Hi, we want our own drilling jumbo for the tunnel contracts: a rubber-tyred rig with three drill booms and two baskets for people. Our crews drill, charge and scale with hired rigs now, and every breakdown waits for somebody else's fitter. So our workshop must be able to strip and rebuild whatever wears, the rock drills included. Plan on ten a year. It's a mid-priced machine: spend where a failure stops the face, and keep the rest plain.

From one set-up it should drill a face 10 m wide and 7.5 m high, with holes at least 4 m deep. All three drills run at once, with at least 16 kW of blow power each. They take the T38 shanks, 4,920 mm rods and 48 mm bits that we stock. Each basket carries 400 kg, reaches the crown and keeps its floor within 3° of level. If the power fails, people must still get down. Three operators stand under a roof and need to see over the booms.

It drives itself at 15 km/h on the level and climbs 1 in 7. The way in is an adit 5 m wide and 4.5 m high, and our low-loader takes 45 t. At the face there's 400 V three-phase, 185 kW at most, from a kiosk up to 50 m back. Water comes by a 2 inch hose, and the drills need it at 14 bar. Expect slurry, grit and double shifts; electrics to IP55. We have a fabrication hall, a machine shop and a paint shop, and suppliers for castings, forgings, extrusions, heat treatment, grinding, rubber, plastics, printed parts and circuit boards.

## Design

**What the face asks for**

A hole 4 m deep, drilled with one 4,920 mm rod, needs a feed more than 6 m long. That feed has to stay parallel to the tunnel wherever the boom carries it. I set the feed force at 24 kN. Its reaction, far out on a swung boom, is the load that governs boom, root and head.

The side booms are hinged 950 mm from the centre and the middle one 2,750 mm above the floor. Each boom grows from 4,000 to 5,600 mm, swings 45° and lifts 65°. With its two end links it is 5.9 m long, so at full swing the rod lies 950 + 0.707 × 5,900 + 470 = 5,590 mm from the centre line. Swinging that boom also draws the feed back by 5.9 × 0.293 = 1.73 m. The feed therefore slides 1,800 mm in its holder. The 63 mm cylinder that slides it pulls 32 kN, more than the 24 kN with which the drill pushes the feed off the rock.

**Holding a swung boom against its own thrust**

At 45° the thrust acts 4.64 m aside of the root: 24 × 4.64 = 111 kNm. The plain answer is one cylinder to lift and one to swing. Beside the root, a single swing cylinder has a lever of about 0.28 m at 45° and needs 111 / 0.28 = 396 kN of pull. A 150/75 mm cylinder with valves set to 350 bar holds 464, but it holds alone: the lift cylinder can't help it.

So two equal cylinders form a tripod with the boom. Equal strokes lift it and opposite strokes swing it, and one pushes while the other pulls: 618 × 0.23 + 464 × 0.28 = 272 kNm at most, before the boom's weight takes its share. Those levers are for a level boom at 45°. In the worst pose at that swing I estimate 510 kN of push or 403 of pull, against the 618 and 464 that the valves hold. The head has the same tripod upside down, with 110 mm cylinders. A 17 kNm rotary actuator then rolls the feed over.

**A telescope without slop**

A square box on plastic pads is cheap, but it needs 1 mm of play a side. Over the 555 mm between bearing centres at full stroke, that lets the boom tilt 1 in 280. A ground tube in a bronze sleeve, with 0.5 and 0.6 mm of play on diameter, tilts 1 in 1,000. I take the round tubes: 320 × 15 outside, 250 × 25 inside, both cold-drawn S355. Two welded keys carry the torque.

For roof holes at 65° the thrust acts 3.45 m from the mouth: 83 kNm over 887,000 mm³ is 94 MPa. With the weight of head and feed, which adds to this when a stuck rod is pulled back, I estimate 180 MPa, about half of yield. That's static: fatigue at the keys' and yokes' welds has still to be worked out.

**A feed cylinder shorter than its hole**

A cylinder that moves the drill directly would be about 9 m long when extended, even for a 4 m hole. Instead, a 2,334 mm stroke moves two sheaves, and ropes draw the drill through twice that, 4,668 mm. Extended, the cylinder measures 5,234 mm and stays inside the 6,000 mm beam. Its annulus pulls 47.4 kN, so the drill gets 23.7 kN. The 12 mm ropes break at 140 kN, nearly six times the load.

The beam is an aluminium extrusion. In steel the same section would weigh 2.9 times as much, at the end of the boom. Stainless angles clad its beads, and polyamide liners slide on them. A rig needs 36 liners, which is 360 a year, so they are moulded.

**A rock drill the workshop can open**

A bought drill would save drawings but bring back the wait for parts. This one is a stack of turned and milled housings held by four long side bolts, with the flushing head screwed on in front. The piston's working ring, between 52 and 44 mm, is 603 mm²: 12.7 kN at 210 bar, or 380 J over a 30 mm stroke. After losses I expect 320 J near 60 Hz, about 19 kW.

A 430 Nm motor drives the chuck through 22 and 28 teeth, which gives about 540 Nm at 300 rpm. The damper holds 38 kN, so the 24 kN feed can't push it off its stop. Piston, spool, liners and gears are case-hardened and ground. Seals, accumulators, motor and drill steel are bought.

**Baskets on their own towers**

The basket arms can be simpler. A 200 × 350 mm box jib slides on acetal pads in a welded box, which leaves room for eleven lines inside. At full reach 400 kg acts 8.2 m out, which is 32 kNm; arm, jib and basket add roughly 60. The two lift cylinders give 2 × 258 × 0.35 = 180 kNm on a typical lever. Fully raised they still give 2 × 258 × 0.25 = 129, against about 55.

A master cylinder at the root feeds the levelling cylinder, so the floor needs no electronics to stay level. Each tower rises 300 mm on a sliding column. A valve bank with a hand pump at its foot brings people down.

**Carrier, mains and adit**

A fixed platform high enough to see over the booms has its roof at 4,830 mm and won't pass the adit. The platform therefore lifts 1,100 mm on four masts, and its roof travels at 3,730.

One large electric pack would stop all three drills with one fault. Three 55 kW packs serve one boom each: percussion takes 90 l/min at 210 bar (32 kW) and rotation about 10 kW. With the 11 kW water pump and 7.5 kW compressor the motors are rated at 183.5 kW in all, at their shafts.

A 170 kW diesel drives both axles for travel. First gear gives 3,800 × 22 / 0.61 = 137 kN at the tyres, while 45 t on 1 in 7 asks 62 kN plus rolling drag. The front axle has twin wheels because the booms hang ahead of it.

**Hoses over moving joints**

Each drill boom has 27 lines. Six end at its root and 21 cross the telescope in a free loop. Nine go on to the drill over a 320 mm drum that follows at half the drill's speed. The largest hose may bend to 120 mm radius, and the drum gives it 178.

**Making ten a year**

Frames, forks and boom plates are S355, cut and welded, with eyes finished in line afterwards. The 24 cross links in a rig come in three sizes, so 50 to 100 of each a year. Casting would need three patterns and still leave the boring, so they are cut from plate and milled. The links' pins are hardened 42CrMo4 in bronze bushes, greased through nipples and locked by a bolt.

**Building and servicing it**

Rear frame and chassis are welded first, followed by axles, engine, jacks, power packs, reel and switchgear. Platform, basket booms and drill booms come next, and hoses and wiring last. The drill's mounting bolts lie along the cradle's edges, within a spanner's reach. Hatches in the bonnet open onto the fuel filler and the battery isolator.

**Check against the brief**

The model that follows has none of the changes asked for below. Roof, head cylinders, boom fatigue, shank fit, the reeled cable's heat, the costing and the controllers' stops for booms and jacks hold up its release.

- Face 10 × 7.5 m: width met at 11.2 m between rod axes, crown met at 8.5 m. Square upper corners are missed by about 0.7 m with the feed parallel; an arched roof of 5 m radius is covered. Is your roof arched? A square one needs longer booms and bigger root cylinders: even 0.7 m more raises their pull to about 403 × 6.6 / 5.9 = 451 kN of the 464 they hold. Floor corners to be tested: a side boom lowered past about 20° and swung out meets the front jack. The controller must stop it short of that.
- 4 m holes: met. The bit starts 0.2 m behind the nose, which leaves 4.46 m.
- 16 kW of blow power: to be tested with each pack held to 50 kW, as asked below; 19 expected.
- Stocked drill steel: met for 4,920 mm rods and 48 mm bits, not shown for the shanks. The chuck takes a 46 mm hexagon on a 435 mm shank. Do yours match? If not, chuck, bushing and flushing head must be changed to suit.
- Baskets: 400 kg and the crown met, with the floor up to 9.2 m. Level within 3° to be tested; I expect 1°.
- Descent without power: met, by hand pump.
- Roof: met for three desks, but its 4 mm sheet isn't proven against falling rock. Roof and posts must be strengthened to pass the ISO 3449 drop test on the raised lift, which has to bear the blow and their added weight. View: met over level booms only; a raised centre boom stands in front of its desk. That desk needs a screen, with a camera that looks past the boom.
- 15 km/h: the drive gives 18; to be tested, since the tyres' load at that speed isn't confirmed. 1 in 7: met.
- Adit: carrier met, 3.7 m wide and 3.73 m high. The folded pose of booms and baskets is to be tested.
- 45 t: met on an estimate of 37 t.
- 185 kW: missed at full load, to be tested in drilling. At full load and 94 % efficiency the motors would draw 183.5 / 0.94 = 195 kW together; drilling should take less. Each pack's regulator must hold its motor to 50 kW: (3 × 50 + 18.5) / 0.94 = 179 kW. 50 m to the kiosk: met for length, with 60 m of cable. Turns left on the reel cool badly: whether they bear 3 × 100 + 21 + 15 + 3 = 339 A must be worked out, and the cable made thicker if they don't. 2 inch hose: met by the inlets' 2 inch claw couplings. 14 bar: met at the pump, so missed at the drills by what cooler and hoses take, which is to be tested. The pump must add that loss to its 14 bar; its bigger motor and the battery charger have the remaining 185 − 179 = 6 kW. IP55: to be tested.
- Slurry, grit and double shifts: not shown. Each drill boom's telescope has a wiper and a scraper, but the basket arms have neither, and the wear life of liners, pads, bushes and drill needs a trial underground.
- Workshop rebuild: met for the drill; axles, engine and actuators are bought units. They must come with repair manuals, seal kits and special tools.
- Price: not costed, which has to be done before release.

Some weak spots stay open. The baskets stop 1.2 m short of the feeds' noses even with the drill booms and feeds drawn in, so for charging the booms go aside and the rig moves up. Does that suit your crews? If not, the basket arms must be longer. The head cylinders need an estimated 241 kN of the 264 they hold. That's too thin for a raised feed: they need a bigger bore, to be sized for the worst pose. A front jack may carry 200 kN with all booms out but lifts only 165, so the rig is raised with the booms in. The controllers must keep booms and baskets from running out until the jacks bear, and then hold the jacks down until all are in again. About 27 t on the front axle is 6.8 t a tyre, which the tyre maker must confirm at our speed.

design.py (build123d, millimetres) builds the pieces and their assembly, and ends with product, the parts list, where each made piece names the folder of its shop programs. Its other words: bodies: what moves as one, the first standing still; joins: how the copies of a body hold; joints: a tree, each at 0 in the pose drawn; stops: copies that meet at the end of a range; loops: pins that close a linkage; couples: gears, screws, belts and cables; cables: drawn only; order: each copy with the way it comes from, and how far; show: about six seconds of the product at work; carries: the load of its use; yearly: how many are made in a year; spec: the ratings, loads, sizes and flows of such a product; drives: what moves each axis; tools: tool points with their payload; tolerances: datums, sizes and fits that matter, by piece. Part 1 of 8:

FILE: design.py
"""Three-boom tunnel drilling jumbo with two basket booms. x to the right, y forward from the rear face, z up."""
import math
import re
from collections import defaultdict, namedtuple
from contextlib import contextmanager
from functools import cache

from build123d import *


# ================================================================ sizes

# Pivots: pin, outside and length of its eye, bush, its thrust flange, lug, the offset between a link's two pins, the pin's lock bolt and its radius
Pivot = namedtuple("Pivot", "size pin link wide bush flange lug offset lock lock_at")
LARGE = Pivot("Large", 80, 146, 146, 95, 5, 40, 170, 12, 55)
MEDIUM = Pivot("Medium", 60, 120, 120, 72, 5, 30, 130, 12, 44)
SMALL = Pivot("Small", 50, 90, 90, 60, 0, 25, 100, 8, 35)
# The upright eyes of the cross links are long, for the load pries them
LARGE_SWING, MEDIUM_SWING = LARGE._replace(size="Large swing", wide=230), MEDIUM._replace(size="Medium swing", wide=180)
LONG = SMALL._replace(size="Long", wide=180, flange=5, lug=40)  # under the feet of the head's and the basket arm's cylinders
FOOT, EYE = MEDIUM_SWING._replace(size="Medium foot", lug=40), MEDIUM._replace(size="Eye", link=130, wide=70, flange=0)  # the two ends of a drill boom's cylinders
CHEEK = SMALL._replace(size="Cheek", wide=130, lug=30)  # the foot of the feed tilt cylinder
TILT = Pivot("Tilt", 100, 170, 440, 115, 5, CHEEK.lug, 0, 12, 65)  # the feed holder's shaft and hub
NIPPLE, NIPPLE_DEPTH, GREASEWAY, GREASE_AT = 10, 10, 5, 70
SIDE_PLAY, WELD_PLAY, WEB_PLAY, WEB_T = 0.5, 0.2, 3, 60
STOCK_PLAY, LAND = 3, 40  # a closed plate slides over a large tube as it is sold; four short lands centre it, and are dressed to fit
PRESS, LIGHT_PRESS, PIN_PLAY = 0.09, 0.02, 0.15  # a bush closes by its press, which leaves its pin 0.06
PIN_HEAD, PIN_TAIL, CLIP_PLAY, BUSH_LENGTH = 10, 10, 0.3, 55
LARGE_REACH, MEDIUM_REACH, SMALL_REACH, LONG_REACH = 180, 140, 110, 220  # from a lug's foot to its pin
RINGS = {25: (23.9, 1.2, 1.3, 29), 32: (30.3, 1.5, 1.6, 38), 50: (47, 2, 2.15, 57), 60: (57, 2, 2.15, 69), 80: (76.5, 2.5, 2.65, 92)}  # groove, ring, slot, outside of the ring; DIN 471
CLEAR = {3: 3.4, 4: 4.5, 6: 6.6, 8: 9, 12: 13.5, 16: 17.5, 20: 22, 24: 25}  # clearance holes
DRILL_POINT = 0.3  # its length, in diameters
TOOLING_HOLE = 5.5  # by these a wide plate is screwed down to be bored
TIE_SEAT, TIE_SINK = 15, 6  # the counterbores of the screws that hold a cross link down to be bored
PITCH = {3: 0.5, 4: 0.7, 6: 1, 8: 1.25, 10: 1, 12: 1.75, 16: 2, 18: 1.5, 20: 2.5, 24: 3, 36: 1.5}

# Cylinders: bore, rod, tube, stroke, closed length, and from the base to the bottom of the bore
Ram = namedtuple("Ram", "bore rod tube stroke closed base")
BOOM_RAM = Ram(150, 75, 170, 1120, 1510, 170)
ARM_RAM = Ram(125, 70, 145, 900, 1245, 150)
HEAD_RAM = Ram(110, 50, 125, 610, 915, 120)
TILT_RAM = Ram(100, 50, 115, 410, 715, 100)
LEVEL_RAM = Ram(80, 45, 90, 410, 715, 100)
MASTER_RAM = Ram(63, 36, 75, 660, 990, 100)
TELESCOPE_RAM = Ram(110, 63, 125, 1600, 1850, 50)
EXTENSION_RAM = Ram(63, 45, 75, 1800, 2700, 650)
FEED_RAM = Ram(70, 45, 80, 2334, 2900, 380)
BASKET_RAM = Ram(63, 45, 75, 2500, 2860, 50)
TOWER_RAM = Ram(100, 63, 115, 300, 550, 50)
JACK_RAM = Ram(100, 70, 115, 580, 825, 80)
OUTRIGGER_RAM = Ram(63, 45, 75, 500, 1125, 480)
PLATFORM_RAM = Ram(50, 36, 60, 1100, 2145, 850)
PISTON, GLAND, STUD, SHORT_STUD, RAM_FLANGE = 60, 60, 55, 24, 20
TELESCOPE_FLANGE, BASKET_FLANGE = (256, 80), (186, 57)  # diameter, and half the square of its screws
# A built-in cylinder is fed through its fixed end, which screws or a pin keep from turning; two long fittings and the encoder's lead pass the wall
BASE_BLOCK, BASE_SCREWS, BASE_PORTS, BASE_LEAD, PORT_DEPTH, STEM_HOLE, STEM_LENGTH = 68, ((0, -24), (0, 24)), ((-19, 0), (19, 0)), (22, 24, 9), 14, 22, 58
ROD_FOOT, ROD_FOOT_BOLTS, FEED_PORTS, FEED_LEAD, TRUNNION_AT, TRUNNION_PORTS, TRUNNION_LEAD = (55, 72), (38, 55), (60, 110), 160, 30, (-45, 45), 85
OIL_BAR, HOLDING_BAR, RETURN_BAR = 210, 350, 125  # working pressure, the load-holding valves, and the relief of the feed's return stroke

# Tripods: the boom's two pivots; its cylinders with their links, feet and eyes; where the feet stand (aside, below), and the heads on the boom (aside, ahead, below)
Tripod = namedtuple("Tripod", "pivot swing reach ram kind link foot eye eye_reach aside below head_aside ahead head_below")
ROOT = Tripod(LARGE, LARGE_SWING, LARGE_REACH, BOOM_RAM, "Boom", MEDIUM, FOOT, EYE, MEDIUM_REACH, 370, 540, 205, 2000, 225)
WRIST = Tripod(MEDIUM, MEDIUM_SWING, MEDIUM_REACH, HEAD_RAM, "Head", SMALL, LONG, SMALL, SMALL_REACH, 185, 295, 175, 1200, 215)
BASKET_ROOT = Tripod(LARGE, LARGE_SWING, LARGE_REACH, ARM_RAM, "Arm", SMALL, LONG, SMALL, SMALL_REACH, 270, 440, 255, 1625, 355)
SUPPORT_T, SUPPORT_HALF, SUPPORT_TOP, SUPPORT_FOOT, ROOT_HALF, ROOT_NECK = 40, 345, 210, 600, 550, 250
SUPPORT_BOLTS = [(s * x, z) for s in (-1, 1) for x, z in ((190, 150), (190, 30), (290, -220), (90, -510))]
ROOT_BOLTS = [(s * x, z) for s in (-1, 1) for x, zs in ((190, (120, 0, -120)), (225, (-450, -630)), (515, (-450, -540, -630))) for z in zs]
YOKE_T, END_T, HEAD_T, GUSSET_T = 50, 30, 60, 20

# Hoses, by their outside: compact SAE 100R17 for 210 bar. DN19 is 30 across and bends to a radius of 120, DN16 24 and 105, DN12 20 and 90, DN10 16 and 65
HOSE_D, ROTATION_HOSE, FEED_HOSE, RAM_HOSE, LEAD_D = 30, 24, 20, 16, 10
CLAMP_W, CLAMP_H, BUNDLE_W, BUNDLE_H, CLAMP_T, CLAMP_RIM, LOW_SLOT = 236, 50, 184, 90, 40, 10, -250  # clamps for one layer and for three, and the slot under a drill boom's root
RISER_W, RISER_H = 140, 60  # the clamp for a basket's two layers
# A drill boom's hoses lie in clamps on the console, on the boom's back and along its inner flank, and hang free over the telescope
CONSOLE_CLAMP, BACK_CLAMP, INNER_CLAMP, HOSE_SPARE = 100, 1000, 3100, 40
# A basket's hoses enter the arm by a window in its inner web, run back beside the jib, and roll into its tail: window, clamps, height, radius of the bend
ARM_WINDOW, ARM_CLAMPS, ARM_LINES, ARM_BEND = (1800, 2060), (700, 1450), -105, 85

# Drill boom
BOOM_LENGTH, BOOM_SWING, BOOM_LIFT = 4000, 45, (-30, 65)
OUTER_D, OUTER_WALL, OUTER_MOUTH, GRIND_STOCK = 320, 15, 2580, 0.45
INNER_TUBE, INNER_WALL, GROUND_LENGTH, INNER_TAIL, TUBE_PLAY, TAIL_PLAY = 250, 25, 2325, 310, 0.5, 0.6  # the play allows for the 0.1 by which the keys' welds draw the tube out of round
KEY_W, KEY_H, KEY_LENGTH, KEY_WELD = 30, 16, 2210, 5  # bright flat bar, and the leg of its fillet welds
KEY_DOWELS, KEY_HEADROOM = (40, KEY_LENGTH / 2, KEY_LENGTH - 40), 1  # only a key's flanks bear
COLLAR_D, COLLAR_T, SLEEVE_LENGTH, SLEEVE_FLANGE, SLEEVE_BOLTS, RING_LENGTH = 420, 50, 150, 20, 186, 100
SLEEVE_DOWEL, SCRAPER_D, SCRAPER_T, SCRAPER_BOLTS, WIPER_T, WIPER_GRIP = 20, 320, 8, 103, 4, 1
GREASE_GROOVE, GROOVE_DEPTH, SLEEVE_GREASE = 6, 2, 85
ROLL_RISE, ROLL_D, ROLL_LENGTH, ROLL_FLANGE, ROLL_BOLTS, ROLL_TORQUE = 110, 290, 620, 30, 125, 17000
CASING_D, CASING_BOLTS, TILT_AHEAD, TILT_FOOT, TILT_ARM, FEED_TILT = 300, [(x, y) for x in (-122, 122) for y in (-35, 35)] + [(0, -115), (0, 115)], 230, (200, -200), 900, 90
HOLDER, HOLDER_WALL, HOLDER_ASIDE, HOLDER_RISE, HOLDER_REAR, HOLDER_FRONT = 160, 10, 470, 170, -750, 1050
HUB_D, HUB_BORE, HUB_SEAT, ARM_H, CAP_T, SHAFT_CAP_T, SHAFT_CAP_BOLTS = 145, 105, 60, 120, 25, 15, 28

# Feed: an extruded box with four V beads
BEAM_LENGTH, BEAD_X, BEAD_Z, BEAD_BACK = 6000, 90, 82, 64
BEAM_SIDE, BEAM_TOP, BEAM_ROOM, BEAM_CEILING, TRACK_X, TRACK_Z, BEAM_BOLT_X = 70, 88, 55, 81, 63, 27, 74
STRIP_T, STRIP_LEG, STRIP_LIP, STRIP_PLAY, LIP_PLAY, PAD_T, PAD_EDGE, BARB, SLIDE_PLAY = 1.5, 30, 3, 0.45, 0.35, 5, 78.5, 0.6, 0.15
BLOCK_LENGTH, BLOCK_IN, BLOCK_OUT, BLOCK_RISE, BLOCK_DROP, BLOCK_BOLT_X, BLOCK_BOLT_PITCH = 140, 76, 150, 40, 32, 125, 90
DECK_PLATE, FEED_END_T, FEED_TRAVEL, RIB_X, RIB_Z, STOP_X = 20, 30, 2 * FEED_RAM.stroke, 30, 66, 42
ROPE_D, ROPE_OVER, ROPE_UNDER, SHEAVE_W, SHEAVE_PIN, SHEAVE_BUSH, SHEAVE_REACH, SHEAVE_LUG, NOSE_REACH = 12, 105, 68, 36, 25, 28, 185, 10, 285  # compacted rope, 140 kN: 24 kN each way
GUIDE_ROPE_D, GUIDE_SHEAVE_W, GUIDE_BLOCKS, GUIDE_FRONT, GUIDE_REAR, ROPE_PEG, PEG_LENGTH = 8, 17, (-250, 0), 75, -325, (-36, 204), 30
RUNNER_LENGTH, RUNNER_SLOT, RUNNER_PINS, RUNNER_SEAT, ROD_BUSH = 380, (45, 365), (128, 280), 24, 70
DRILL_START, CRADLE_LENGTH, CRADLE_BLOCKS, GUIDE_START = 70, 830, (180, 540), 3580
ANCHOR_Y, ANCHOR_LENGTH, ANCHOR_H, ANCHOR_POCKET, ANCHOR_SLOT, ANCHOR_WAYS, ANCHOR_WAY = 360, 140, 30, 35, 24, ((-102, -54), (18, 102)), 18  # its ways clear the beads and the guide's rope
ROPE_TAKE_UP, GUIDE_TAKE_UP, SPANNER_WAY = 60, 30, 70  # each adjuster's travel, and the windows over the guide's
THICK_WASHER = 6
DRUM_D, DRUM_H, DRUM_WALL, DRUM_RIM, DRUM_AT, DRUM_CHEEK = 320, 219, 12, 34, (-125, 60), 30  # it lies low beside the beam, its axis across
HOSE_ARM_Y, HOSE_FOOT_T, HOSE_ARM_BOLTS = 3150, 10, (35, 37)

# Rock drill, from its rear face forward
DRILL_HALF, BODY_D, SIDE_BOLT = 88, 140, 66
BODY_Y, DAMPER_Y, GEAR_Y, COVER_Y, FLUSH_Y, DRILL_LENGTH = 100, 420, 640, 760, 830, 1008
HAMMER_D, HAMMER_LAND, HAMMER_LENGTH, HAMMER_STROKE, GUIDE_D, GUIDE_LENGTH = 44, 52, 605, 55, 64, 70
MODULE, CHUCK_TEETH, PINION_TEETH, GEAR_W, GEAR_ROOM, SHANK_HEX, MOTOR_SHAFT = 5, 28, 22, 49, 60, 46, 32
SHANK_D, SHANK_LENGTH, SHANK_OUT, ROD_D, ROD_LENGTH, COUPLING_D, COUPLING_LENGTH, BIT_D = 38, 435, 110, 39, 4920, 55, 190, 48  # T38 drill steel
HAMMER_LANDS, HAMMER_PLAY, FLUSH_D, BACKLASH = (155, 185, 230, 260), 0.06, 98, 0.3
DAMPER_D, DAMPER_NECK, DAMPER_PORT, DAMPER_TRAVEL = 102, 90, 180, 6  # 38 kN at the working pressure, against a feed of 24
BUSHING_D, BUSHING_LENGTH, BUSHING_CLAW, CHUCK_ROOM, JOINT_RING, JOINT_SEAT, VENT_Y = 66, 20, 10, 91, 70, 2.7, 33
# Ports under the valve (aside, place, diameter): rear chamber, pilot of the blow, return, pilot of the return, front chamber.
# The waist between the piston's lands vents one pilot at the blow and the other 15 mm back; the piston runs on to 30 mm against the accumulator: 320 J, near 60 Hz, 90 l/min with the leaks
BODY_PORTS, BODY_DRAINS = ((0, 78, 19), (18, 145, 7), (-18, 170, 7), (18, 205, 7), (0, 238, 19)), (16, 299)
VALVE_SEAT, VALVE_LENGTH, VALVE_MID, VALVE_END, VALVE_HALF, VALVE_H, VALVE_AXIS, VALVE_SCREWS = 56, 312, 158, 154, 45, 78, 24, (30, 126)
# The spool's waist is under pressure, and each of its two lands opens one of the piston's chambers to the waist or to the return. A jet feeds the room behind each stem;
# when the piston vents one of these rooms, the other throws the spool over in under 2 ms. Places along the spool count from its middle
SPOOL_D, SPOOL_WAIST, SPOOL_STEM, SPOOL_LAND, SPOOL_END, SPOOL_STROKE, SPOOL_PLAY, SPOOL_WAY, JET, JET_AT = 22, 16, 12, (70, 90), 128, 5, 0.04, 7, 1.8, 65
VALVE_CHAMBER, LINER_D, LINER_LENGTH, LINER_ROOM, LINER_PORTS, LINER_NECK = 30, 33, 49, 20, (14, 11), (20, 10)
END_PLUG, END_PLUG_LENGTH, GALLERY, GALLERY_D, PRESSURE_AT = 36, 15, (12, 31), 16.5, (10, 17)
GUIDE_DRAIN, DAMPER_RINGS, RING_CORD, RING_GROOVE, FITTING, FITTING_H = 24, (14, 62), 3.5, (5.6, 4.8), 18, 30
HEX_START, HEX_LENGTH, SHANK_FLOAT, STOP_RING_D, STOP_RING_LENGTH, WEEP, COVER_DOWELS = 36, 85, 12, 70, 30, 24, ((100, 74), (-40, -77))
FOOT_X, FOOT_YS, FOOT_DEPTH, FOOT_HALF, FLUSH_BOLTS, MOTOR_BOLT_Z = 125, (45, 683), 42, 146, 41, 62
SEAL_W, SEAL_SECTION, SEAL_SQUEEZE, SHANK_GUIDE, SHANK_PLAY = 10, 6, 0.9, 40, 0.2

# The booms as they stand: root, hand of the feed, then swing, lift, telescope, head tilt, head swing, roll-over, feed extension
CONSOLE_Y, CONSOLE_T, CONSOLE_HALF, CONSOLE_SHOULDER, CONSOLE_TOP, CONSOLE_RIM, WING_DEPTH = 6730, 60, 1510, 1220, 3000, 250, 520
Pose = namedtuple("Pose", "name x z hand swing lift out tilt turn roll extension")
DRILL_BOOMS = [Pose("left", -950, 2400, -1, 30, -8.5, 1550, 5.5, -21.5, 36, 1700),
               Pose("centre", 0, 2750, 1, 11, 26, 1550, -20.5, -5.5, -8, 1700),
               Pose("right", 950, 2400, 1, -28, -2.5, 1550, 2.5, 11.5, -14, 1700)]

# Basket booms and baskets
TOWER_X, TOWER_Y, TOWER_POST, TOWER_FOOT, TOWER_FLOOR, TOWER_TOP = 1640, 4800, 250, 2230, 2400, 3180
TOWER_IN, TOWER_OUT, TOWER_REAR, TOWER_FACE, TOWER_BROW, TOWER_WALL = 1510, 1790, 4600, 5160, 2980, 12
TOWER_BEAM, TOWER_BEAM_W, TOWER_BEAM_WALL, TOWER_CREST, TOWER_HIP, TOWER_EYES, TOWER_PORT_Z, HOOD_T = 400, 250, 16, 3270, 85, (-200, 0), 2570, 5
COLUMN_WALL, TOWER_GUIDE, TOWER_GUIDE_WALL, TOWER_BASE, TOWER_MOUTH, COLUMN_SHOE, COLUMN_SCREWS, COLUMN_THREADS = 16, 320, 14, 560, 1620, (200, 100), ((-70, 0), (70, 0)), ((-35, 0), (35, 0))
RISER_Y, RISER_CLAMPS, OVERRIDE_X, BANK_BOLT = 4700, (2600, 2900), 1180, 140
BASKET_ROOT_X, BASKET_ROOT_Z, BASKET_SWING, BASKET_LIFT = 1490, 2950, (-15, 45), (-35, 55)
ARM_WALL, ARM_LIP, ARM_MOUTH, JIB_W, JIB_DEPTH, JIB_TAIL, JIB_END, ARM_LENGTH, JIB_RAM_Z = 10, 10, 4160, 200, 350, 420, 4560, 5180, 50
SLAB_W, SLAB_LENGTH, SLAB_T, SLAB_PLAY, SLAB_SINK, SLAB_SCREWS, SLAB_THREADS = 150, 300, 40, 1, 16, ((0, -110), (0, 110)), ((-40, -70), (40, -70), (-40, 70), (40, 70))  # the jib's wear pads: 1.1 MPa at full reach
MOUTH_T, KEEPER_T, NOSE_T, NOSE_W, SCREW_SEAT = 20, 10, 50, 88, 20
STOP_BOX, STOP_SCREWS, BASKET_STOP, DESK_STOP, REAR_STOP = 68, ((-27, -20), (27, 20)), (0, 240), (200, -120), (-1440, 960)
BUTTONS_AT, BUTTON_SCREWS, CONTROLLER_Z, CONTROLLER_H, CONTROLLER_BOLT, PEDAL_AT, PEDAL_BOLT = (-170, -120), ((-60, -20), (60, 20)), 560, 240, 100, (-560, 4860), 60
LEVEL_BACK, LEVEL_LEVER = 920, (45, -265)
MASTER_FOOT, MASTER_AHEAD = (40, -430), 1300  # from the lift axis; so placed, the master cylinder keeps the basket level within a degree
BASKET_W, BASKET_DEPTH, BASKET_REAR, BASKET_FLOOR, BASKET_H, TOE_H, TRAY_T = 1400, 700, 200, 20, 1240, 170, 4
BAR, BAR_WALL, BAY, MID_RAIL, UPPER_RAIL, GRIP_D, SKID_DROP, STEP_DROPS = 35, 3, 450, 640, 968, 32, 420, (190, 310)
BEARER, BEARER_YS, LEVER_GUARD, LEVER_GUARD_ZS, FOOT_SWITCH_Y = 60, (480, 810), 500, (820, 1000), 330
Reach = namedtuple("Reach", "name side swing lift out sag")
BASKET_BOOMS = [Reach("left basket", -1, 30, -27, 200, 330), Reach("right basket", 1, 16.5, 16.5, 20, 950)]

# Rear frame and power packs
REAR_HALF, REAR_LENGTH, FLOOR_Z, FLOOR_T, WALL_T = 1500, 1980, 440, 20, 30
BUMPER_TOP, BEAM_UNDER, BEAM_OVER, POST, SET_BACK = 710, 1440, 1600, 120, 10
POST_XS, BEAM_LEFT, PANEL_LEFT, PANEL_TOP, PANEL_RIGHT, SILL_TOP = (-355, 590), -540, -1075, 1285, 1155, 1320
PACK_XS, PACK_Y, PACK_BOLTS, MOTOR_H, COWL_D = (-260, 290, 840), 390, 170, 760, 410
GUARD, GUARD_TOP, GUARD_XS, GUARD_YS, GUARD_TIES = 50, 2420, (-450, 647, 1055), (55, 655), (15, 565)
REFLECTOR_XS, REFLECTOR_Z, INLET_XS, VALVE_X, FOOT_BOLT, LUBRICATOR_X = (-1000, 1365), 565, (-30, 455), 75, 36, 900
LONGERON_X, LONGERON_W, BEARER_X, WEB_TOE, ISOLATOR_AT, ISOLATOR_BOLTS = 345, 150, 1050, 1260, (-1200, 1525), (130, 150)
STRAP_FOOT, STRAP_BOLTS, GAUGE_AT = 490, (38, 670), (-1405, 740)
SEAT_T, SEAT_BOLT = 10, 105  # under lubricator and fan
BOX_X, BOX_Z, BOX_W, BOX_H, FAN_Z, FAN_D = -1250, 1550, 370, 385, 2970, 420
REEL_X, REEL_Y, REEL_Z, REEL_D, REEL_W, REEL_CORE, REEL_SEAT, REEL_RISE, MAINS_D = -795, 900, 1650, 1420, 470, 610, 305, 110, 56
REEL_SHAFT, REEL_BORE, REEL_JOURNAL, REEL_T, CORE_T, REEL_SLOT, CORE_NOTCH, CLEAT_AT = 110, 70, 100, 8, 6, (10, 170, 64), (40, 94, 66), (185, 148)
LEAD_X, LEAD_W, LEAD_TOP, LEAD_BOLTS = -785, 460, 1900, (215, 200)
TANK_X, TANK_Y, TANK_W, TANK_DEPTH, TANK_H, FILTER_X, FILTER_BOLT, SUCTION_Z, SUCTION_D = 400, 985, 1600, 410, 738, 655, 130, 790, 75
COOLER_AT, COOLER_BOLTS, COOLER_D, COOLER_LENGTH, COOLER_RISE = (535, 1610), (70, 335), 200, 600, 130
TANK_FLOOR_T, TANK_BOLT, CLEANOUT_X, CLEANOUT_BOLT, DRAIN_X, SIGHT_Z = 12, 232, 1020, 95, 700, 1300
PUMP_AT, PUMP_BOLTS, COMPRESSOR_AT, COMPRESSOR_BOLTS = (-820, 330), (220, 165), (1000, 1550), (320, 200)
CABINET_X, CABINET_Y, CABINET_W, CABINET_DEPTH, CABINET_H, CABINET_T = 60, 1750, 920, 400, 1150, 3
STARTER_XS, STARTER_Z, BOARD_Z, BOARD_W, BOARD_H, BOARD_BOLTS = (-280, 0, 280), 400, 900, 200, 90, (94, 39)
BREAKER_AT, BRANCH_AT, FUSES_AT, SAFETY_AT, EARTH_AT = (-250, 720), (0, 1030), (280, 780), (280, 930), (-390, 860)
TERMINAL_Z, SUPPLY_X, OIL_X, CHANNEL_XS, COMPRESSOR_PLUG_X = 34, -74, -52, (-22, 4, 30, 56), 74  # the board's plugs
PANEL_T, DOOR_HALF, DOOR_SEAT, GASKET_T, GASKET_W = 8, 520, 8, 12, 20
LEAF_W, LEAF_SILL, LEAF_LAP, LEAF_RIBS, LEAF_RIB, LEAF_EARTH, HANDLE_SCREW = 478, 75, 14, (140, 410), 25, 360, 27  # the doors swing over the tank's lid
HINGE_X, HINGE_RISE, LATCH_X, DOOR_ZS = 490, 21, 78, (300, 920)
GROMMET_WALL, BATTERY_WAY = 4, 1800
# The cables that pass the cabinet's sides: side, height, diameter
MOTOR_CABLE, TWIN = 24, 22  # each motor has two cables, side by side
GLANDS = {"charger": (-1, 530, 10), "water pump": (-1, 590, 20), "battery": (-1, 650, 20), "rear box": (-1, 940, 10), "mains": (-1, 1040, MAINS_D), "motor 1": (1, 60, MOTOR_CABLE),
          "motor 2": (1, 120, MOTOR_CABLE), "motor 3": (1, 180, MOTOR_CABLE), "compressor": (1, 640, 20), "harness": (1, 860, 20), "fan": (1, 720, 10), "oil switches": (1, 1040, 10)}
GLAND_PLACES = [(side, y, z, d) for side, z, d in GLANDS.values() for y in ((-TWIN, TWIN) if d == MOTOR_CABLE else (0,))]

# Chassis
RAIL_X, RAIL_W, RAIL_UNDER, RAIL_TOP, RAIL_LENGTH, RAIL_END, DECK_T, PLATE_T, DECK_OUT, DECK_END = 400, 200, 900, 1400, 6000, 8360, 20, 15, 1300, 5990
LANE_X, LANE_Z, EXHAUST_AT = 525, 925, (900, 3850)  # the hose sleeves along the rails
TRUNK_X, TRUNK_Z, TRUNK_D, RETURN_D, TRUNK_RISE, BRACKET_YS = 520, 1345, 40, 50, (4345, 4680), (4080, 5950)  # the hoses under the right deck
REAR_AXLE, FRONT_AXLE, TYRE_D, TYRE_W, RIM_D, RIM_OFFSET, DISC_T, WHEEL_BOLTS = 3110, 7310, 1220, 315, 610, 175, 14, 167.5  # 12.00 R24
REAR_TRACK, FRONT_TRACK, KINGPIN_X, STEER_ARM, STEER, ROCK, AXLE_RATIO = 2060, 1910, 740, (100, 400), (30, 34.5), 8, 22  # the arms splay outward; the lock of the outer and of the inner wheel
AXLE_PAD_T, AXLE_BOLTS, TRUNNION_D, PINION_OUT, SHAFT_BOLTS = 30, (55, 260), 180, 330, 46
ENGINE_Y, GEARBOX_Y, GEARBOX_OUT, CRANK_Z, ENGINE_FEET, ENGINE_FOOT, SIDE_UNIT, SIDE_UNIT_BOLTS = 3050, 4025, 265, 1550, 400, 20, (850, 3050), (200, 480)
BONNET_REAR, BONNET_LENGTH, BONNET_SIDE, BONNET_SHOULDER, BONNET_FLAT, BONNET_TOP, BONNET_T = 2060, 2270, 1220, 2060, 900, 2400, 3
HATCH_Z, HATCH_W, HATCH_H, HATCH_RIM, HATCH_SEAT, FILLER_Y = 1770, 760, 360, 50, 8, -300
JACK_X, JACK_Y, JACK_TUBE, JACK_LEG, JACK_TOP, OUTRIGGER_Y = 1370, 230, 160, 140, 1270, 8180
OUTRIGGER_BOX, OUTRIGGER_BEAM, OUTRIGGER_WALL, OUTRIGGER_TAIL, OUTRIGGER_MOUTH, OUTRIGGER_END = (350, 250), (300, 200), 16, 90, 1025, 1150  # each section's depth and width
OUTRIGGER_COLLAR, COLLAR_BAR, SHOE_T, SHOE_PLAY, TAIL_T, SHOE_BOLTS = 100, 70, 20, 1, 50, (200, 60)
JACK_STANDOFF, JACK_LIFT, SOLE_T = 70, 200, 40  # the jacks go that far below the tyres
LADDER_Y, LADDER_W, RUNG_ZS = 4345, 400, (450, 770, 1090)

# Operator platform, raised
STAGE_X, STAGE_YS, STAGE_POST, STAGE_MAST, STAGE_FOOT, STAGE_FLOOR, STAGE_HEAD, ROOF_TOP = 860, (4445, 5855), 100, 80, 2640, 2790, 4690, 4830
HOOP_D, HOOP_H, HOOP_WIDE, HOOP_NARROW, HOOP_BEND, MESH_PITCH = 35, 1020, 580, 455, 70, 60
POST_WALL, WEAR_PADS, KNEE_RAIL, TOE_PLATE, PANEL_RIM, PEDESTAL_W, PEDESTAL_DEPTH, EDGE_LENGTH = 5, (60, 860), 560, 100, 60, 300, 120, 1250
DESK_XS, DESK_Y, DESK_H, DESK_BOLT, DRIVER_AT, LAMP_X, SPOT_X = (-560, 0, 560), 5700, 820, 190, (-700, 5150), 620, -510

# Sizes that follow from these
TELESCOPE_SEAT = LARGE_REACH + END_T
HONED_D, INNER_D = OUTER_D - 2 * (OUTER_WALL - GRIND_STOCK), INNER_TUBE - 2 * GRIND_STOCK
ARM_W, ARM_DEPTH = (v + 2 * (SLAB_T + SLAB_PLAY + ARM_WALL) for v in (JIB_W, JIB_DEPTH))
MOUTH_SLAB, TAIL_SLAB = ARM_MOUTH - SLAB_LENGTH / 2 - 10, JIB_TAIL + DECK_PLATE + SLAB_LENGTH / 2 + 20
COLUMN_FOOT = TOWER_BASE + INNER_TAIL - TELESCOPE_SEAT + TOWER_RAM.stroke
FOOT_SHOE, MOUTH_SHOE = COLUMN_FOOT + DECK_PLATE + COLUMN_SHOE[1] / 2 + 15, TOWER_MOUTH - COLUMN_SHOE[1] / 2 - 10
ROLL_FACE = MEDIUM_REACH + HEAD_T + ROLL_LENGTH + 40
SLIDE_RISE = BEAD_Z + BLOCK_RISE
BEAM_RISE = HOLDER_RISE + HOLDER / 2 + DECK_PLATE + SLIDE_RISE
ROD_RISE = SLIDE_RISE + DECK_PLATE + DRILL_HALF
SHEAVE_Z = (ROPE_OVER - ROPE_UNDER) / 2
MOTOR_X = MODULE * (CHUCK_TEETH + PINION_TEETH) / 2
STOP_Y = DRILL_START + FEED_TRAVEL + ANCHOR_Y + ANCHOR_LENGTH / 2 + 9
SHANK_Y = DRILL_LENGTH + SHANK_OUT - SHANK_LENGTH
STOP_RING_Y = SHANK_Y + HEX_START + HEX_LENGTH + SHANK_FLOAT

S355, S235, SHEET = "structural steel S355", "mild steel S235", "steel DC01"
ALLOY, CASE, BRONZE, ACETAL = "alloy steel 42CrMo4", "case-hardening steel 16MnCr5", "phosphor bronze", "acetal (POM)"
YELLOW, DARK, GREY, BLACK = "#dfa62e paint", "#2e3033 paint", "#8d8f90 paint", "#17181a paint"
X, Y, Z = Vector(1, 0, 0), Vector(0, 1, 0), Vector(0, 0, 1)
CUT, SIDES = Mode.SUBTRACT, (-1, 1)

# ================================================================ features and stock shapes

pieces = {}


def title(make):
    return re.sub(r" m(\d)", r" M\1", make.__name__[5:].replace("_", " ").capitalize())


def made(material=S355, finish=YELLOW, **more):
    """Lists a piece that the shop makes."""
    def listed(make):
        pieces[title(make)] = {"folder": make.__name__[5:], "material": material, "finish": finish, **more}
        return cache(make)
    return listed


def bought(name, finish=None, kg=None, material="steel", **more):
    """Lists a standard part, or a unit that is sold as such."""
    def listed(make):
        looks = {"finish": finish, "material": material} if finish else {}
        pieces[title(make)] = {"bought": name, **looks, **({"grams": kg * 1000} if kg else {}), **more}
        return cache(make)
    return listed


def thread(d, start, way, length, male=False):
    return {"male": male, "d": d, "pitch": PITCH[d], "from": list(start), "to": list(Vector(start) + way * length)}


def corners(x, y, at=(0, 0)):
    return [(at[0] + i * x, at[1] + j * y) for i in SIDES for j in SIDES]


def ring_of(radius, count, first=0):
    return [tuple(Vector(radius, 0).rotate(Axis.Z, first + 360 * k / count))[:2] for k in range(count)]


def holes_at(points, d):
    return [(*p, d) for p in points]


def rect(x0, x1, y0, y1, r=0):
    return [(x0 + r, y0 + r, r), (x1 - r, y0 + r, r), (x1 - r, y1 - r, r), (x0 + r, y1 - r, r)]


def centred(w, h, r=0):
    return rect(-w / 2, w / 2, -h / 2, h / 2, r)


def mirrored(right):
    """An outline from its right half, bottom to top."""
    return right + [(-p[0], *p[1:]) for p in reversed(right) if p[0]]


def outline(marks):
    """The face inside a band drawn anticlockwise round corners (x, y) and circles (x, y, radius); a number is a disc's diameter."""
    if not isinstance(marks, list):
        return marks if isinstance(marks, Face) else Face(Wire.make_circle(marks / 2))
    centres, radii = [Vector(*m[:2]) for m in marks], [m[2] if len(m) > 2 else 0 for m in marks]
    normals = []
    for k in range(len(marks)):
        span = centres[k] - centres[k - 1]
        normals.append(math.atan2(span.Y, span.X) - math.acos((radii[k - 1] - radii[k]) / span.length))
    edges = []
    for k, before in enumerate(normals):
        on = lambda i, angle: centres[i] + Vector(math.cos(angle), math.sin(angle)) * radii[i]
        edges.append(Edge.make_line(on(k - 1, before), on(k, before)))
        if radii[k]:
            wrap = (normals[(k + 1) % len(marks)] - before) % math.tau
            edges.append(Edge.make_three_point_arc(on(k, before), on(k, before + wrap / 2), on(k, before + wrap)))
    return Face(Wire(edges))


def round_fit(d):
    """The window for a round tube, with its four lands."""
    return outline(d + STOCK_PLAY).intersect(outline(centred(d + WELD_PLAY, d + WELD_PLAY))).faces()[0]


def box_fit(w, h, r, way=1):
    """The window for a hollow section, with its four lands; the other way, the outline of a plate within it."""
    (x, y), (u, v) = (((w + way * play) / 2, (h + way * play) / 2) for play in (STOCK_PLAY, WELD_PLAY))
    quarter = [(u, LAND / 2), (x, LAND), (x - r, y - r, r), (LAND, y), (LAND / 2, v)]
    return mirrored([(p[0], -p[1], *p[2:]) for p in quarter[::-1]] + quarter)


def block(x0, x1, y0, y1, z0, z1, r=0, mode=Mode.ADD):
    """Feature: a block between those faces, its upright edges rounded by r."""
    extrude(Pos(0, 0, z0) * outline(rect(x0, x1, y0, y1, r)), z1 - z0, dir=Z, mode=mode)


def boss(start, way, length, d, mode=Mode.ADD):
    """Feature: a cylinder from a point along a direction."""
    with Locations(Plane(start, z_dir=way)):
        Cylinder(d / 2, length, align=(Align.CENTER, Align.CENTER, Align.MIN), mode=mode)


def bore(start, way, length, d):
    boss(start, way, length, d, CUT)


def spin(profile, plane=Plane.XY, mode=Mode.ADD):
    """Feature: a closed profile of (diameter, height) revolved about the plane's normal."""
    section = Face(Wire.make_polygon([plane.from_local_coords((d / 2, 0, z)) for d, z in profile]))
    revolve(section, Axis(plane.origin, plane.z_dir), mode=mode)


def drilling(start, way, depth, d):
    """Feature: a drilled hole, that deep to its point."""
    spin([(0, 0), (d, 0), (d, depth - DRILL_POINT * d), (0, depth)], Plane(start, z_dir=way), CUT)


def plate(marks, t, holes=(), windows=()):
    """Flat plate from z = 0 to t."""
    with BuildPart() as part:
        with BuildSketch():
            add(outline(marks))
            for window in windows:
                add(outline(window), mode=CUT)
            for x, y, d in holes:
                with Locations((x, y)):
                    Circle(d / 2, mode=CUT)
        extrude(amount=t, dir=Z)
    return part.part


def hollow(w, h, wall, length, holes=()):
    """Rectangular hollow section along z; holes (point, direction, diameter) go through one wall."""
    with BuildPart() as part:
        with BuildSketch():
            RectangleRounded(w, h, 1.5 * wall)
            RectangleRounded(w - 2 * wall, h - 2 * wall, 0.5 * wall, mode=CUT)
        extrude(amount=length)
        for start, way, d in holes:
            bore(start, way, wall, d)
    return part.part


def walls(w, h, z):
    """Places on the four faces of a section along z, at that height; their z points outward, and their y along the section."""
    return [Plane(way * half + Z * z, x_dir=Z.cross(way), z_dir=way) for way, half in ((X, w / 2), (Y, h / 2), (-X, w / 2), (-Y, h / 2))]


def wall_holes(w, h, z, points, d):
    return [(face.from_local_coords(p), -face.z_dir, d) for face in walls(w, h, z) for p in points]


def twofold_pad(w, length, t, sunk, tapped, sink):
    """A wear pad for either end of a slide: it has seats for screws below its face, and threads for screws that come through a wall."""
    with BuildPart() as part:
        add(plate(centred(w, length), t, holes_at(sunk, CLEAR[12]) + holes_at(tapped, 12)))
        for p in sunk:
            bore((*p, t), -Z, sink, SCREW_SEAT)
    return part.part


def pipe(d, wall, length):
    with BuildPart() as part:
        with BuildSketch():
            Circle(d / 2)
            Circle(d / 2 - wall, mode=CUT)
        extrude(amount=length)
    return part.part


def turned(profile):
    with BuildPart() as part:
        spin(profile)
    return part.part


def bent(route, d, wall, radius):
    """Tube bent along the corners of a route in the XY plane."""
    with BuildPart() as part:
        with BuildLine() as centre:
            FilletPolyline(*route, radius=radius)
        with BuildSketch(Plane(route[0], z_dir=Vector(route[1]) - Vector(route[0]))):
            Circle(d / 2)
            Circle(d / 2 - wall, mode=CUT)
        sweep(path=centre.line)
    part.part.route = route, d, wall, radius
    return part.part


def folded(route, t, length, holes=(), slots=()):
    """Sheet folded along the corners of its middle line in the XY plane, from z = 0 to length.
    holes (point, direction, diameter) and slots (point, direction, length along z, width) go through it."""
    inside = 1.5 * t
    with BuildPart() as part:
        with BuildLine() as middle:
            FilletPolyline(*route, radius=inside + t / 2)
        with BuildSketch(Plane((*route[0], length / 2), x_dir=Z, z_dir=Vector(route[1]) - Vector(route[0]))):
            Rectangle(length, t)
        sweep(path=middle.line)
        for start, way, d in holes:
            bore(Vector(start) - way * t, way, 2 * t, d)
        for start, way, long, wide in slots:
            with BuildSketch(Plane(start, x_dir=Z, z_dir=way)):
                SlotOverall(long, wide)
            extrude(amount=t, both=True, mode=CUT)
    part.part.folds = route, t, inside, length
    return part.part


def hexagon(across, start, way, length, mode=Mode.ADD):
    """Feature: a hexagon of that width across flats."""
    plane = Plane(start, x_dir=Y if abs(way.X) > 0.5 else X, z_dir=way)
    extrude(plane * outline(ring_of(across / math.sqrt(3), 6)), length, dir=way, mode=mode)


# ================================================================ standard parts

def hex_bolt(d, length):
    across, head = {6: (10, 4), 8: (13, 5.3), 12: (18, 7.5), 16: (24, 10), 20: (30, 12.5), 24: (36, 15)}[d]
    with BuildPart() as part:
        hexagon(across, (0, 0, 0), Z, head)
        boss((0, 0, 0), -Z, length, d)
    return part.part


def cap_screw(d, length):
    head, key = {3: (5.5, 2.5), 4: (7, 3), 6: (10, 5), 12: (18, 10)}[d]
    with BuildPart() as part:
        boss((0, 0, 0), Z, d, head)
        boss((0, 0, 0), -Z, length, d)
        hexagon(key, (0, 0, d), -Z, d / 2, CUT)
    return part.part


def retaining_ring(d):
    groove, thick, _, outside = RINGS[d]
    return pipe(outside, (outside - groove) / 2, thick)


def ring_name(d):
    groove, thick, slot, _ = RINGS[d]
    return f"two-turn spiral circlip {d} x {thick}, for a DIN 471 groove {groove} x {slot}"


@bought("ISO4017 M8x16 10.9 with thread lock")
def make_bolt_m8x16():
    return hex_bolt(8, 16)


@bought("ISO4017 M8x25 10.9 with thread lock")
def make_bolt_m8x25():
    return hex_bolt(8, 25)


@bought("ISO4017 M12x30 10.9 with thread lock")
def make_bolt_m12x30():
    return hex_bolt(12, 30)


@bought("ISO4017 M16x45 10.9 with thread lock")
def make_bolt_m16x45():
    return hex_bolt(16, 45)


@bought("ISO4017 M16x55 10.9 with thread lock")
def make_bolt_m16x55():
    return hex_bolt(16, 55)


@bought("ISO4017 M20x55 10.9 with thread lock")
def make_bolt_m20x55():
    return hex_bolt(20, 55)


@bought("ISO4017 M24x80 10.9 with thread lock")
def make_bolt_m24x80():
    return hex_bolt(24, 80)


@bought("ISO4762 M3x6")
def make_screw_m3x6():
    return cap_screw(3, 6)


@bought("ISO4762 M4x10 with nylon patch")
def make_screw_m4x10():
    return cap_screw(4, 10)


@bought("ISO4762 M6x10 with thread lock")
def make_screw_m6x10():
    return cap_screw(6, 10)


@bought("ISO4762 M6x25 with thread lock")
def make_screw_m6x25():
    return cap_screw(6, 25)


@bought("ISO4762 M12x20 12.9 with thread lock")
def make_screw_m12x20():
    return cap_screw(12, 20)


@bought("ISO4762 M12x35 12.9 with thread lock")
def make_screw_m12x35():
    return cap_screw(12, 35)


@bought("ISO4762 M12x55 12.9 with thread lock")
def make_screw_m12x55():
    return cap_screw(12, 55)


@bought("ISO4762 M12x100 12.9 with thread lock")
def make_screw_m12x100():
    return cap_screw(12, 100)


@bought("ISO4032 M24 with thread lock")
def make_nut_m24():
    with BuildPart() as part:
        hexagon(36, (0, 0, 0), Z, 21.5)
        bore((0, 0, 0), Z, 21.5, 24)
    return part.part


def dowel(d, length):
    """m6, with a lead-in at each end."""
    return turned([(0, 0), (d - 1, 0), (d + 0.012, 1.5), (d + 0.012, length - 1.5), (d - 1, length), (0, length)])


@bought("hardened dowel pin ISO 8734 10 m6 x 30", "steel")
def make_dowel_10():
    return dowel(10, 30)


@bought("hardened dowel pin ISO 8734 20 m6 x 50", "steel")
def make_dowel_20():
    return dowel(SLEEVE_DOWEL, 50)


@bought("grease nipple M10 x 1, DIN 71412 A, straight", "zinc steel", 0.007, threads=[thread(NIPPLE, (0, 0, 0), -Z, 5.5, True)])
def make_grease_nipple():
    with BuildPart() as part:
        spin([(0, -5.5), (NIPPLE, -5.5), (NIPPLE, 1), (4.5, 6), (6.5, 8), (4, 10.5), (0, 10.5)])
        hexagon(11, (0, 0, 0), Z, 3)
    return part.part


def hose_clamp(wide, high):
    with BuildPart() as part:
        block(-wide / 2, wide / 2, -high / 2, high / 2, -CLAMP_T / 2, CLAMP_T / 2)
        Box(wide - 4 * CLAMP_RIM, high - 2 * CLAMP_RIM, CLAMP_T, mode=CUT)
        for side in SIDES:
            hexagon(13, (side * (wide / 2 - CLAMP_RIM), high / 2, 0), Y, 5)
    return part.part


@bought("rubber-lined clamp for one layer of hoses, 196 x 30, with its cover and screws, on a weld plate", "zinc steel", 1)
def make_hose_clamp():
    return hose_clamp(CLAMP_W, CLAMP_H)


@bought("rubber-lined clamp for two layers of hoses, 100 x 40, with its cover and screws, on a weld plate", YELLOW, 0.7)
def make_riser_clamp():
    return hose_clamp(RISER_W, RISER_H)


@bought("rubber-lined clamp for three layers of hoses, 144 x 70, with its cover and screws, on a weld plate", "zinc steel", 1.3)
def make_bundle_clamp():
    return hose_clamp(BUNDLE_W, BUNDLE_H)


@bought("long hose fitting M18 x 1.5 with sealing ring, 400 bar", "zinc steel", 0.11, threads=[thread(FITTING, (0, 0, 0), -Z, 10, True)])
def make_port_stem():
    with BuildPart() as part:
        spin([(9, -10), (FITTING, -10), (FITTING, STEM_LENGTH - 14), (14, STEM_LENGTH - 14), (14, STEM_LENGTH), (9, STEM_LENGTH)])
        hexagon(22, (0, 0, STEM_LENGTH - 24), Z, 10)
        bore((0, 0, 0), Z, STEM_LENGTH, 9)
    return part.part


@bought("hardened thick washer DIN 7349 17 x 40 x 6, zinc-flake coated", "zinc steel")
def make_thick_washer():
    return pipe(40, 11.5, THICK_WASHER)


@bought(ring_name(25), "blackened spring steel", material="spring steel", flexible=True)
def make_retaining_ring_25():
    return retaining_ring(25)


@bought(ring_name(32), "blackened spring steel", material="spring steel", flexible=True)
def make_retaining_ring_32():
    return retaining_ring(32)


@bought(ring_name(50), "blackened spring steel", material="spring steel", flexible=True)
def make_retaining_ring_50():
    return retaining_ring(50)


@bought(ring_name(60), "blackened spring steel", material="spring steel", flexible=True)
def make_retaining_ring_60():
    return retaining_ring(60)


@bought(ring_name(80), "blackened spring steel", material="spring steel", flexible=True)
def make_retaining_ring_80():
    return retaining_ring(80)


# ================================================================ pivots and cylinders

def gap(pivot):
    return pivot.wide + 2 * (pivot.flange + SIDE_PLAY)


def grip(pivot):
    return gap(pivot) + 2 * pivot.lug


TILT_GRIP = grip(CHEEK) + gap(TILT)
GUIDE_ROPE_X = -(SHEAVE_W + GUIDE_SHEAVE_W) / 2 - SIDE_PLAY  # the guide's ropes run left of the feed ropes, at half their speed
SHEAVE_GRIP = SHEAVE_W + GUIDE_SHEAVE_W + 3 * SIDE_PLAY + 2 * SHEAVE_LUG
DRUM_GRIP, DRUM_ASIDE = DRUM_H + DRUM_CHEEK + 2 * SIDE_PLAY, BLOCK_OUT + DRUM_CHEEK + DRUM_H / 2


def headed_pin(d, length, head=None):
    """Head on z = 0, shank down through that grip, then a DIN 471 groove and a lead-in."""
    groove, _, slot = RINGS[d][:3]
    shank, seat, head = d - PIN_PLAY, -length - CLIP_PLAY, head or d + 16
    tip = seat - slot - PIN_TAIL
    return turned([(0, PIN_HEAD), (head - 2, PIN_HEAD), (head, PIN_HEAD - 1), (head, 0), (shank, 0), (shank, seat), (groove, seat), (groove, seat - slot),
                   (shank, seat - slot), (shank, tip + 2), (shank - 2, tip), (0, tip)])


def locked_pin(pivot):
    """A bolt through its head keeps it from turning. In a plain eye, a greaseway leads from a nipple in the head to the bush."""
    with BuildPart() as part:
        add(headed_pin(pivot.pin, grip(pivot), 2 * (pivot.lock_at + pivot.lock)))
        bore((pivot.lock_at, 0, 0), Z, PIN_HEAD, CLEAR[pivot.lock])
        if not pivot.flange:
            bore((0, 0, PIN_HEAD), -Z, NIPPLE_DEPTH, NIPPLE)
            bore((0, 0, PIN_HEAD), -Z, PIN_HEAD + GREASE_AT + 7, NIPPLE - PITCH[NIPPLE])
            bore((0, 0, -GREASE_AT), Y, pivot.pin, GREASEWAY)
    return part.part


def flanged_bush(d, outer, length, flange, rim):
    """Flange above z = 0, the pressed part below, with a lead-in at each mouth."""
    return turned([(d + 2, flange), (rim, flange), (rim, 0), (outer + PRESS, 0), (outer + PRESS, 1 - length), (outer - 1, -length), (d, -length), (d, flange - 1)])


def plain_bush(d, outer, length, press=PRESS):
    return turned([(d + 2, length), (outer + press, length), (outer + press, 1), (outer - 1, 0), (d, 0), (d, length - 1)])


def link_nipples(pivot):
    """Each greases the room between an eye's two flanged bushes: its place, and the way that it points."""
    return [(X * pivot.link / 2, X)] + [(Y * (pivot.offset + pivot.link / 2), Y)] * (pivot.flange > 0)


def link_ties(pivot):
    return [(y, side * z) for side in SIDES for y, z in ((pivot.link / 2, pivot.link / 2 + 20), (pivot.offset - pivot.link / 3, pivot.link / 2 - 5))]


def cross_link(pivot, swing):
    """A tall upright eye at the origin, which tapers to a level one ahead of it."""
    half, tall = pivot.link / 2, swing.wide / 2
    with BuildPart() as part:
        Cylinder(half, swing.wide)
        extrude(Plane.YZ * outline([(0, -tall), (half, -tall), (pivot.offset, 0, half), (half, tall), (0, tall)]), half, dir=X, both=True)
        bore((0, 0, -tall), Z, swing.wide, pivot.bush)
        bore((-half, pivot.offset, 0), X, pivot.link, pivot.bush)
        for at, way in link_nipples(pivot):
            bore(at + way, -way, half, NIPPLE)
        for y, z in link_ties(pivot):
            bore((-half, y, z), X, pivot.link, CLEAR[8])
            for side in SIDES:
                spin([(0, 0), (TIE_SEAT, 0), (TIE_SEAT, -TIE_SINK), (0, -TIE_SINK - 0.3 * TIE_SEAT)], Plane((side * half, y, z), z_dir=X * side), CUT)
    return part.part


def lug(pivot, reach, foot):
    ties = holes_at(corners(pivot.link / 2 - 10, reach / 5, (0, 0.4 * reach)), TOOLING_HOLE) if pivot.pin > SMALL.pin else []
    return plate([(-foot / 2, 0), (foot / 2, 0), (0, reach, pivot.link / 2)], pivot.lug, [(0, reach, pivot.pin), (0, reach - pivot.lock_at, pivot.lock), *ties])


@made(ALLOY, "steel")
def make_large_pin():
    return locked_pin(LARGE)


@made(ALLOY, "steel")
def make_medium_pin():
    return locked_pin(MEDIUM)


@made(ALLOY, "steel")
def make_small_pin():
    return locked_pin(SMALL)


@made(ALLOY, "steel")
def make_long_pin():
    return locked_pin(LONG)


@made(ALLOY, "steel")
def make_large_swing_pin():
    return locked_pin(LARGE_SWING)

@made(ALLOY, "steel")
def make_medium_swing_pin():
    return locked_pin(MEDIUM_SWING)


@made(ALLOY, "steel")
def make_cheek_pin():
    return locked_pin(CHEEK)


@made(ALLOY, "steel")
def make_medium_foot_pin():
    return locked_pin(FOOT)


@made(ALLOY, "steel")
def make_eye_pin():
    return locked_pin(EYE)


@made(BRONZE, "bronze")
def make_large_bush():
    return flanged_bush(LARGE.pin, LARGE.bush, BUSH_LENGTH, LARGE.flange, LARGE.bush + 20)


@made(BRONZE, "bronze")
def make_medium_bush():
    return flanged_bush(MEDIUM.pin, MEDIUM.bush, BUSH_LENGTH - 10, MEDIUM.flange, MEDIUM.bush + 16)


@made(BRONZE, "bronze")
def make_small_bush():
    return plain_bush(SMALL.pin, SMALL.bush, NOSE_W)


@made(BRONZE, "bronze")
def make_long_bush():
    return flanged_bush(LONG.pin, LONG.bush, BUSH_LENGTH + 10, LONG.flange, LONG.bush + 20)


@made(BRONZE, "bronze")
def make_tilt_bush():
    return flanged_bush(TILT.pin, TILT.bush, BUSH_LENGTH, TILT.flange, TILT.bush + 20)


@made()
def make_large_cross_link():
    return cross_link(LARGE, LARGE_SWING)


@made()
def make_medium_cross_link():
    return cross_link(MEDIUM, MEDIUM_SWING)


@made()
def make_small_cross_link():
    return cross_link(SMALL, LONG)


@made()
def make_large_lug():
    return lug(LARGE, LARGE_REACH, 250)


@made()
def make_medium_lug():
    return lug(MEDIUM, MEDIUM_REACH, 180)


@made()
def make_small_lug():
    return lug(SMALL, SMALL_REACH, 110)


@made()
def make_long_lug():
    return lug(LONG, LONG_REACH, 140)


@made()
def make_medium_foot_lug():
    return lug(FOOT, LONG_REACH, 220)


@made()
def make_eye_lug():
    return lug(EYE, MEDIUM_REACH, 136)


def fork_web(pivot, reach):
    """Fills an upright fork behind its link, so that the two lugs bend as one beam."""
    return plate(rect(-reach, -pivot.link / 2 - WEB_PLAY, -gap(pivot) / 2, gap(pivot) / 2), WEB_T)


@made()
def make_large_fork_web():
    return fork_web(LARGE_SWING, LARGE_REACH)


@made()
def make_medium_fork_web():
    return fork_web(MEDIUM_SWING, MEDIUM_REACH)


@made()
def make_medium_foot_fork_web():
    return fork_web(FOOT, LONG_REACH)


def barrel_length(ram):
    return ram.base + PISTON + ram.stroke + GLAND


# The tapped holes in the built-in cylinders' fixed ends: diameter, mouth, the way in, depth
TRUNNION_HALF = OUTRIGGER_BEAM[1] / 2  # it passes the collar
END_PORTS, END_SCREWS = [(FITTING, (x, 0, z), Y, PORT_DEPTH) for x, z in BASE_PORTS], [(12, (x, 0, z), Y, 30) for x, z in BASE_SCREWS]
TAPPED = {"base": END_PORTS + END_SCREWS,
          "side ports": [(FITTING, (FEED_RAM.tube / 2, y, 0), -X, PORT_DEPTH) for y in FEED_PORTS] + END_SCREWS,
          "trunnion": [(FITTING, (TRUNNION_HALF, TRUNNION_AT, z), -X, PORT_DEPTH) for z in TRUNNION_PORTS]}
BASE_HOLES = [*holes_at(BASE_PORTS, STEM_HOLE), *holes_at(BASE_SCREWS, CLEAR[12]), BASE_LEAD]
ROD_FOOT_HOLES = [*holes_at(BASE_PORTS, STEM_HOLE), *holes_at(corners(*ROD_FOOT_BOLTS), CLEAR[16]), BASE_LEAD]


def foot_tapped(ram):
    return [(d, (x, ram.closed, z), -Y, deep) for d, points, deep in ((FITTING, BASE_PORTS, PORT_DEPTH), (16, corners(*ROD_FOOT_BOLTS), CAP_T)) for x, z in points]


def barrel(ram, end, pivot=SMALL, flange=None):
    """A cylinder's barrel along y. It is held by a "flange" at the gland, or at the origin by a "clevis", an "eye", a "trunnion" block, or a screwed "base" that may have "side ports"."""
    first, last = (ram.base - 30 if end in ("clevis", "eye") else 0), barrel_length(ram)
    half, root = grip(pivot) / 2, pivot.link / 2 - 15
    with BuildPart() as part:
        boss((0, first, 0), Y, last - first, ram.tube)
        if end == "clevis":
            for x in (gap(pivot) / 2, -half):
                extrude(Plane.YZ.offset(x) * outline([(ram.base, -root), (ram.base, root), (0, 0, pivot.link / 2)]), pivot.lug, dir=X)
            block(-half, half, first, ram.base, -root, root)
            bore((-half, pivot.lock_at, 0), X, 2 * half, pivot.lock)
            block(-35, 35, ram.base + 150, ram.base + 270, -ram.tube / 2 - 40, -ram.bore / 2, 6)  # load-holding valve
        if end == "eye":
            boss((-pivot.wide / 2, 0, 0), X, pivot.wide, 84)
            block(-25, 25, 0, first, -25, 25)
        if end in ("clevis", "eye"):
            bore((-half, 0, 0), X, 2 * half, pivot.pin)
        if end == "base" and ram.tube < BASE_BLOCK:
            block(-BASE_BLOCK / 2, BASE_BLOCK / 2, 0, 40, -BASE_BLOCK / 2, BASE_BLOCK / 2)
        if end == "trunnion":
            block(-TRUNNION_HALF, TRUNNION_HALF, 0, 2 * TRUNNION_AT, -TRUNNION_LEAD - 15, TRUNNION_LEAD + 15)
            bore((-TRUNNION_HALF, TRUNNION_AT, 0), X, 2 * TRUNNION_HALF, SHEAVE_PIN)
        if end == "flange":
            boss((0, last, 0), -Y, RAM_FLANGE, flange[0])
            for x, z in corners(flange[1], flange[1]):
                bore((x, last, z), -Y, RAM_FLANGE, CLEAR[12])
        for d, mouth, way, deep in TAPPED.get(end, ()):
            bore(mouth, way, deep, d)
        bore((0, ram.base, 0), Y, ram.stroke + PISTON, ram.bore)
        bore((0, last, 0), -Y, GLAND, ram.rod)
    return part.part


def piston_rod(ram, end, stud=STUD, pivot=SMALL):
    """Piston and rod, closed, in the barrel's coordinates. Its end is a spherical "ball" eye, a plain "eye", an M24 "stud", or a bolted "foot" with the ports of a hollow rod."""
    with BuildPart() as part:
        boss((0, ram.base, 0), Y, PISTON, ram.bore - 0.1)
        boss((0, ram.base, 0), Y, ram.closed - ram.base - {"ball": pivot.link / 2 + 15, "eye": 30}.get(end, 0), ram.rod - 0.1)
        if end == "ball":
            half, neck = pivot.pin / 2 - 5, pivot.link / 2 - 21
            boss((-half, ram.closed, 0), X, 2 * half, pivot.link + 10)
            block(-half, half, ram.closed - pivot.link / 2 - 20, ram.closed - 30, -neck, neck)
            with Locations((0, ram.closed, 0)):
                Sphere(0.75 * pivot.pin, rotation=(0, 90, 0), mode=CUT)
        if end == "eye":
            boss((-SMALL.link / 2, ram.closed, 0), X, SMALL.link, 84)
            bore((-SMALL.link / 2, ram.closed, 0), X, SMALL.link, SMALL.pin)
        if end == "stud":
            boss((0, ram.closed, 0), Y, stud, 24)
        if end == "foot":
            block(-ROD_FOOT[0], ROD_FOOT[0], ram.closed - CAP_T, ram.closed, -ROD_FOOT[1], ROD_FOOT[1])
            for d, mouth, way, deep in foot_tapped(ram):
                bore(mouth, way, deep, d)
    return part.part


def bearing_ball(pivot=SMALL):
    """The inner ring of a rod eye's spherical bearing, with its spacer collars."""
    with BuildPart() as part:
        Sphere(0.75 * pivot.pin - 0.1)
        Cylinder(pivot.pin / 2 + 4, pivot.wide)
        Cylinder(pivot.pin / 2, pivot.link, mode=CUT)
    return part.part


def sold(ram, ends, valves=f"load-holding valves set to {HOLDING_BAR} bar and stroke encoder"):
    return f"hydraulic cylinder {ram.bore}/{ram.rod} x {ram.stroke}, {ends}, {OIL_BAR} bar, with {valves}"


def threads(holes):
    return [thread(*hole) for hole in holes]


def clevis_threads(pivot):
    return [thread(pivot.lock, (s * grip(pivot) / 2, pivot.lock_at, 0), -X * s, pivot.lug) for s in SIDES]


def stud_thread(ram, stud=STUD):
    return [thread(24, (0, ram.closed, 0), Y, stud, True)]


BOOM_CYLINDER = sold(BOOM_RAM, "clevis and spherical eye for 60 mm pins")
ARM_CYLINDER = sold(ARM_RAM, "clevis and spherical eye for 50 mm pins")
HEAD_CYLINDER = sold(HEAD_RAM, "clevis and spherical eye for 50 mm pins")
TILT_CYLINDER = sold(TILT_RAM, "eyes for 50 mm pins")
LEVEL_CYLINDER = sold(LEVEL_RAM, "eyes for 50 mm pins")
MASTER_CYLINDER = sold(MASTER_RAM, "eyes for 50 mm pins", "cross relief valves")
TELESCOPE_CYLINDER = sold(TELESCOPE_RAM, "head flange, hollow rod with a ported foot")
EXTENSION_CYLINDER = sold(EXTENSION_RAM, "screwed base with end ports, M24 rod end")
FEED_CYLINDER = sold(FEED_RAM, "screwed base with side ports, M24 rod end", f"load-holding valves, a port relief of {RETURN_BAR} bar on its full bore and stroke encoder")
BASKET_CYLINDER = sold(BASKET_RAM, "head flange, hollow rod with a ported foot")
TOWER_CYLINDER = sold(TOWER_RAM, "head flange, hollow rod with a ported foot")
JACK_CYLINDER = sold(JACK_RAM, "screwed base with end ports, M24 rod end")
OUTRIGGER_CYLINDER = sold(OUTRIGGER_RAM, "ported base block for a 25 mm pin, M24 rod end")
PLATFORM_CYLINDER = sold(PLATFORM_RAM, "screwed base with end ports, M24 rod end")


@bought(BOOM_CYLINDER, YELLOW, threads=clevis_threads(MEDIUM))
def make_boom_cylinder_barrel():
    return barrel(BOOM_RAM, "clevis", MEDIUM)


@bought(BOOM_CYLINDER, "chrome")
def make_boom_cylinder_rod():
    return piston_rod(BOOM_RAM, "ball", pivot=EYE)


@bought(BOOM_CYLINDER, "steel")
def make_boom_cylinder_ball():
    return bearing_ball(EYE)


@bought(ARM_CYLINDER, YELLOW, threads=clevis_threads(SMALL))
def make_arm_cylinder_barrel():
    return barrel(ARM_RAM, "clevis")


@bought(ARM_CYLINDER, "chrome")
def make_arm_cylinder_rod():
    return piston_rod(ARM_RAM, "ball")
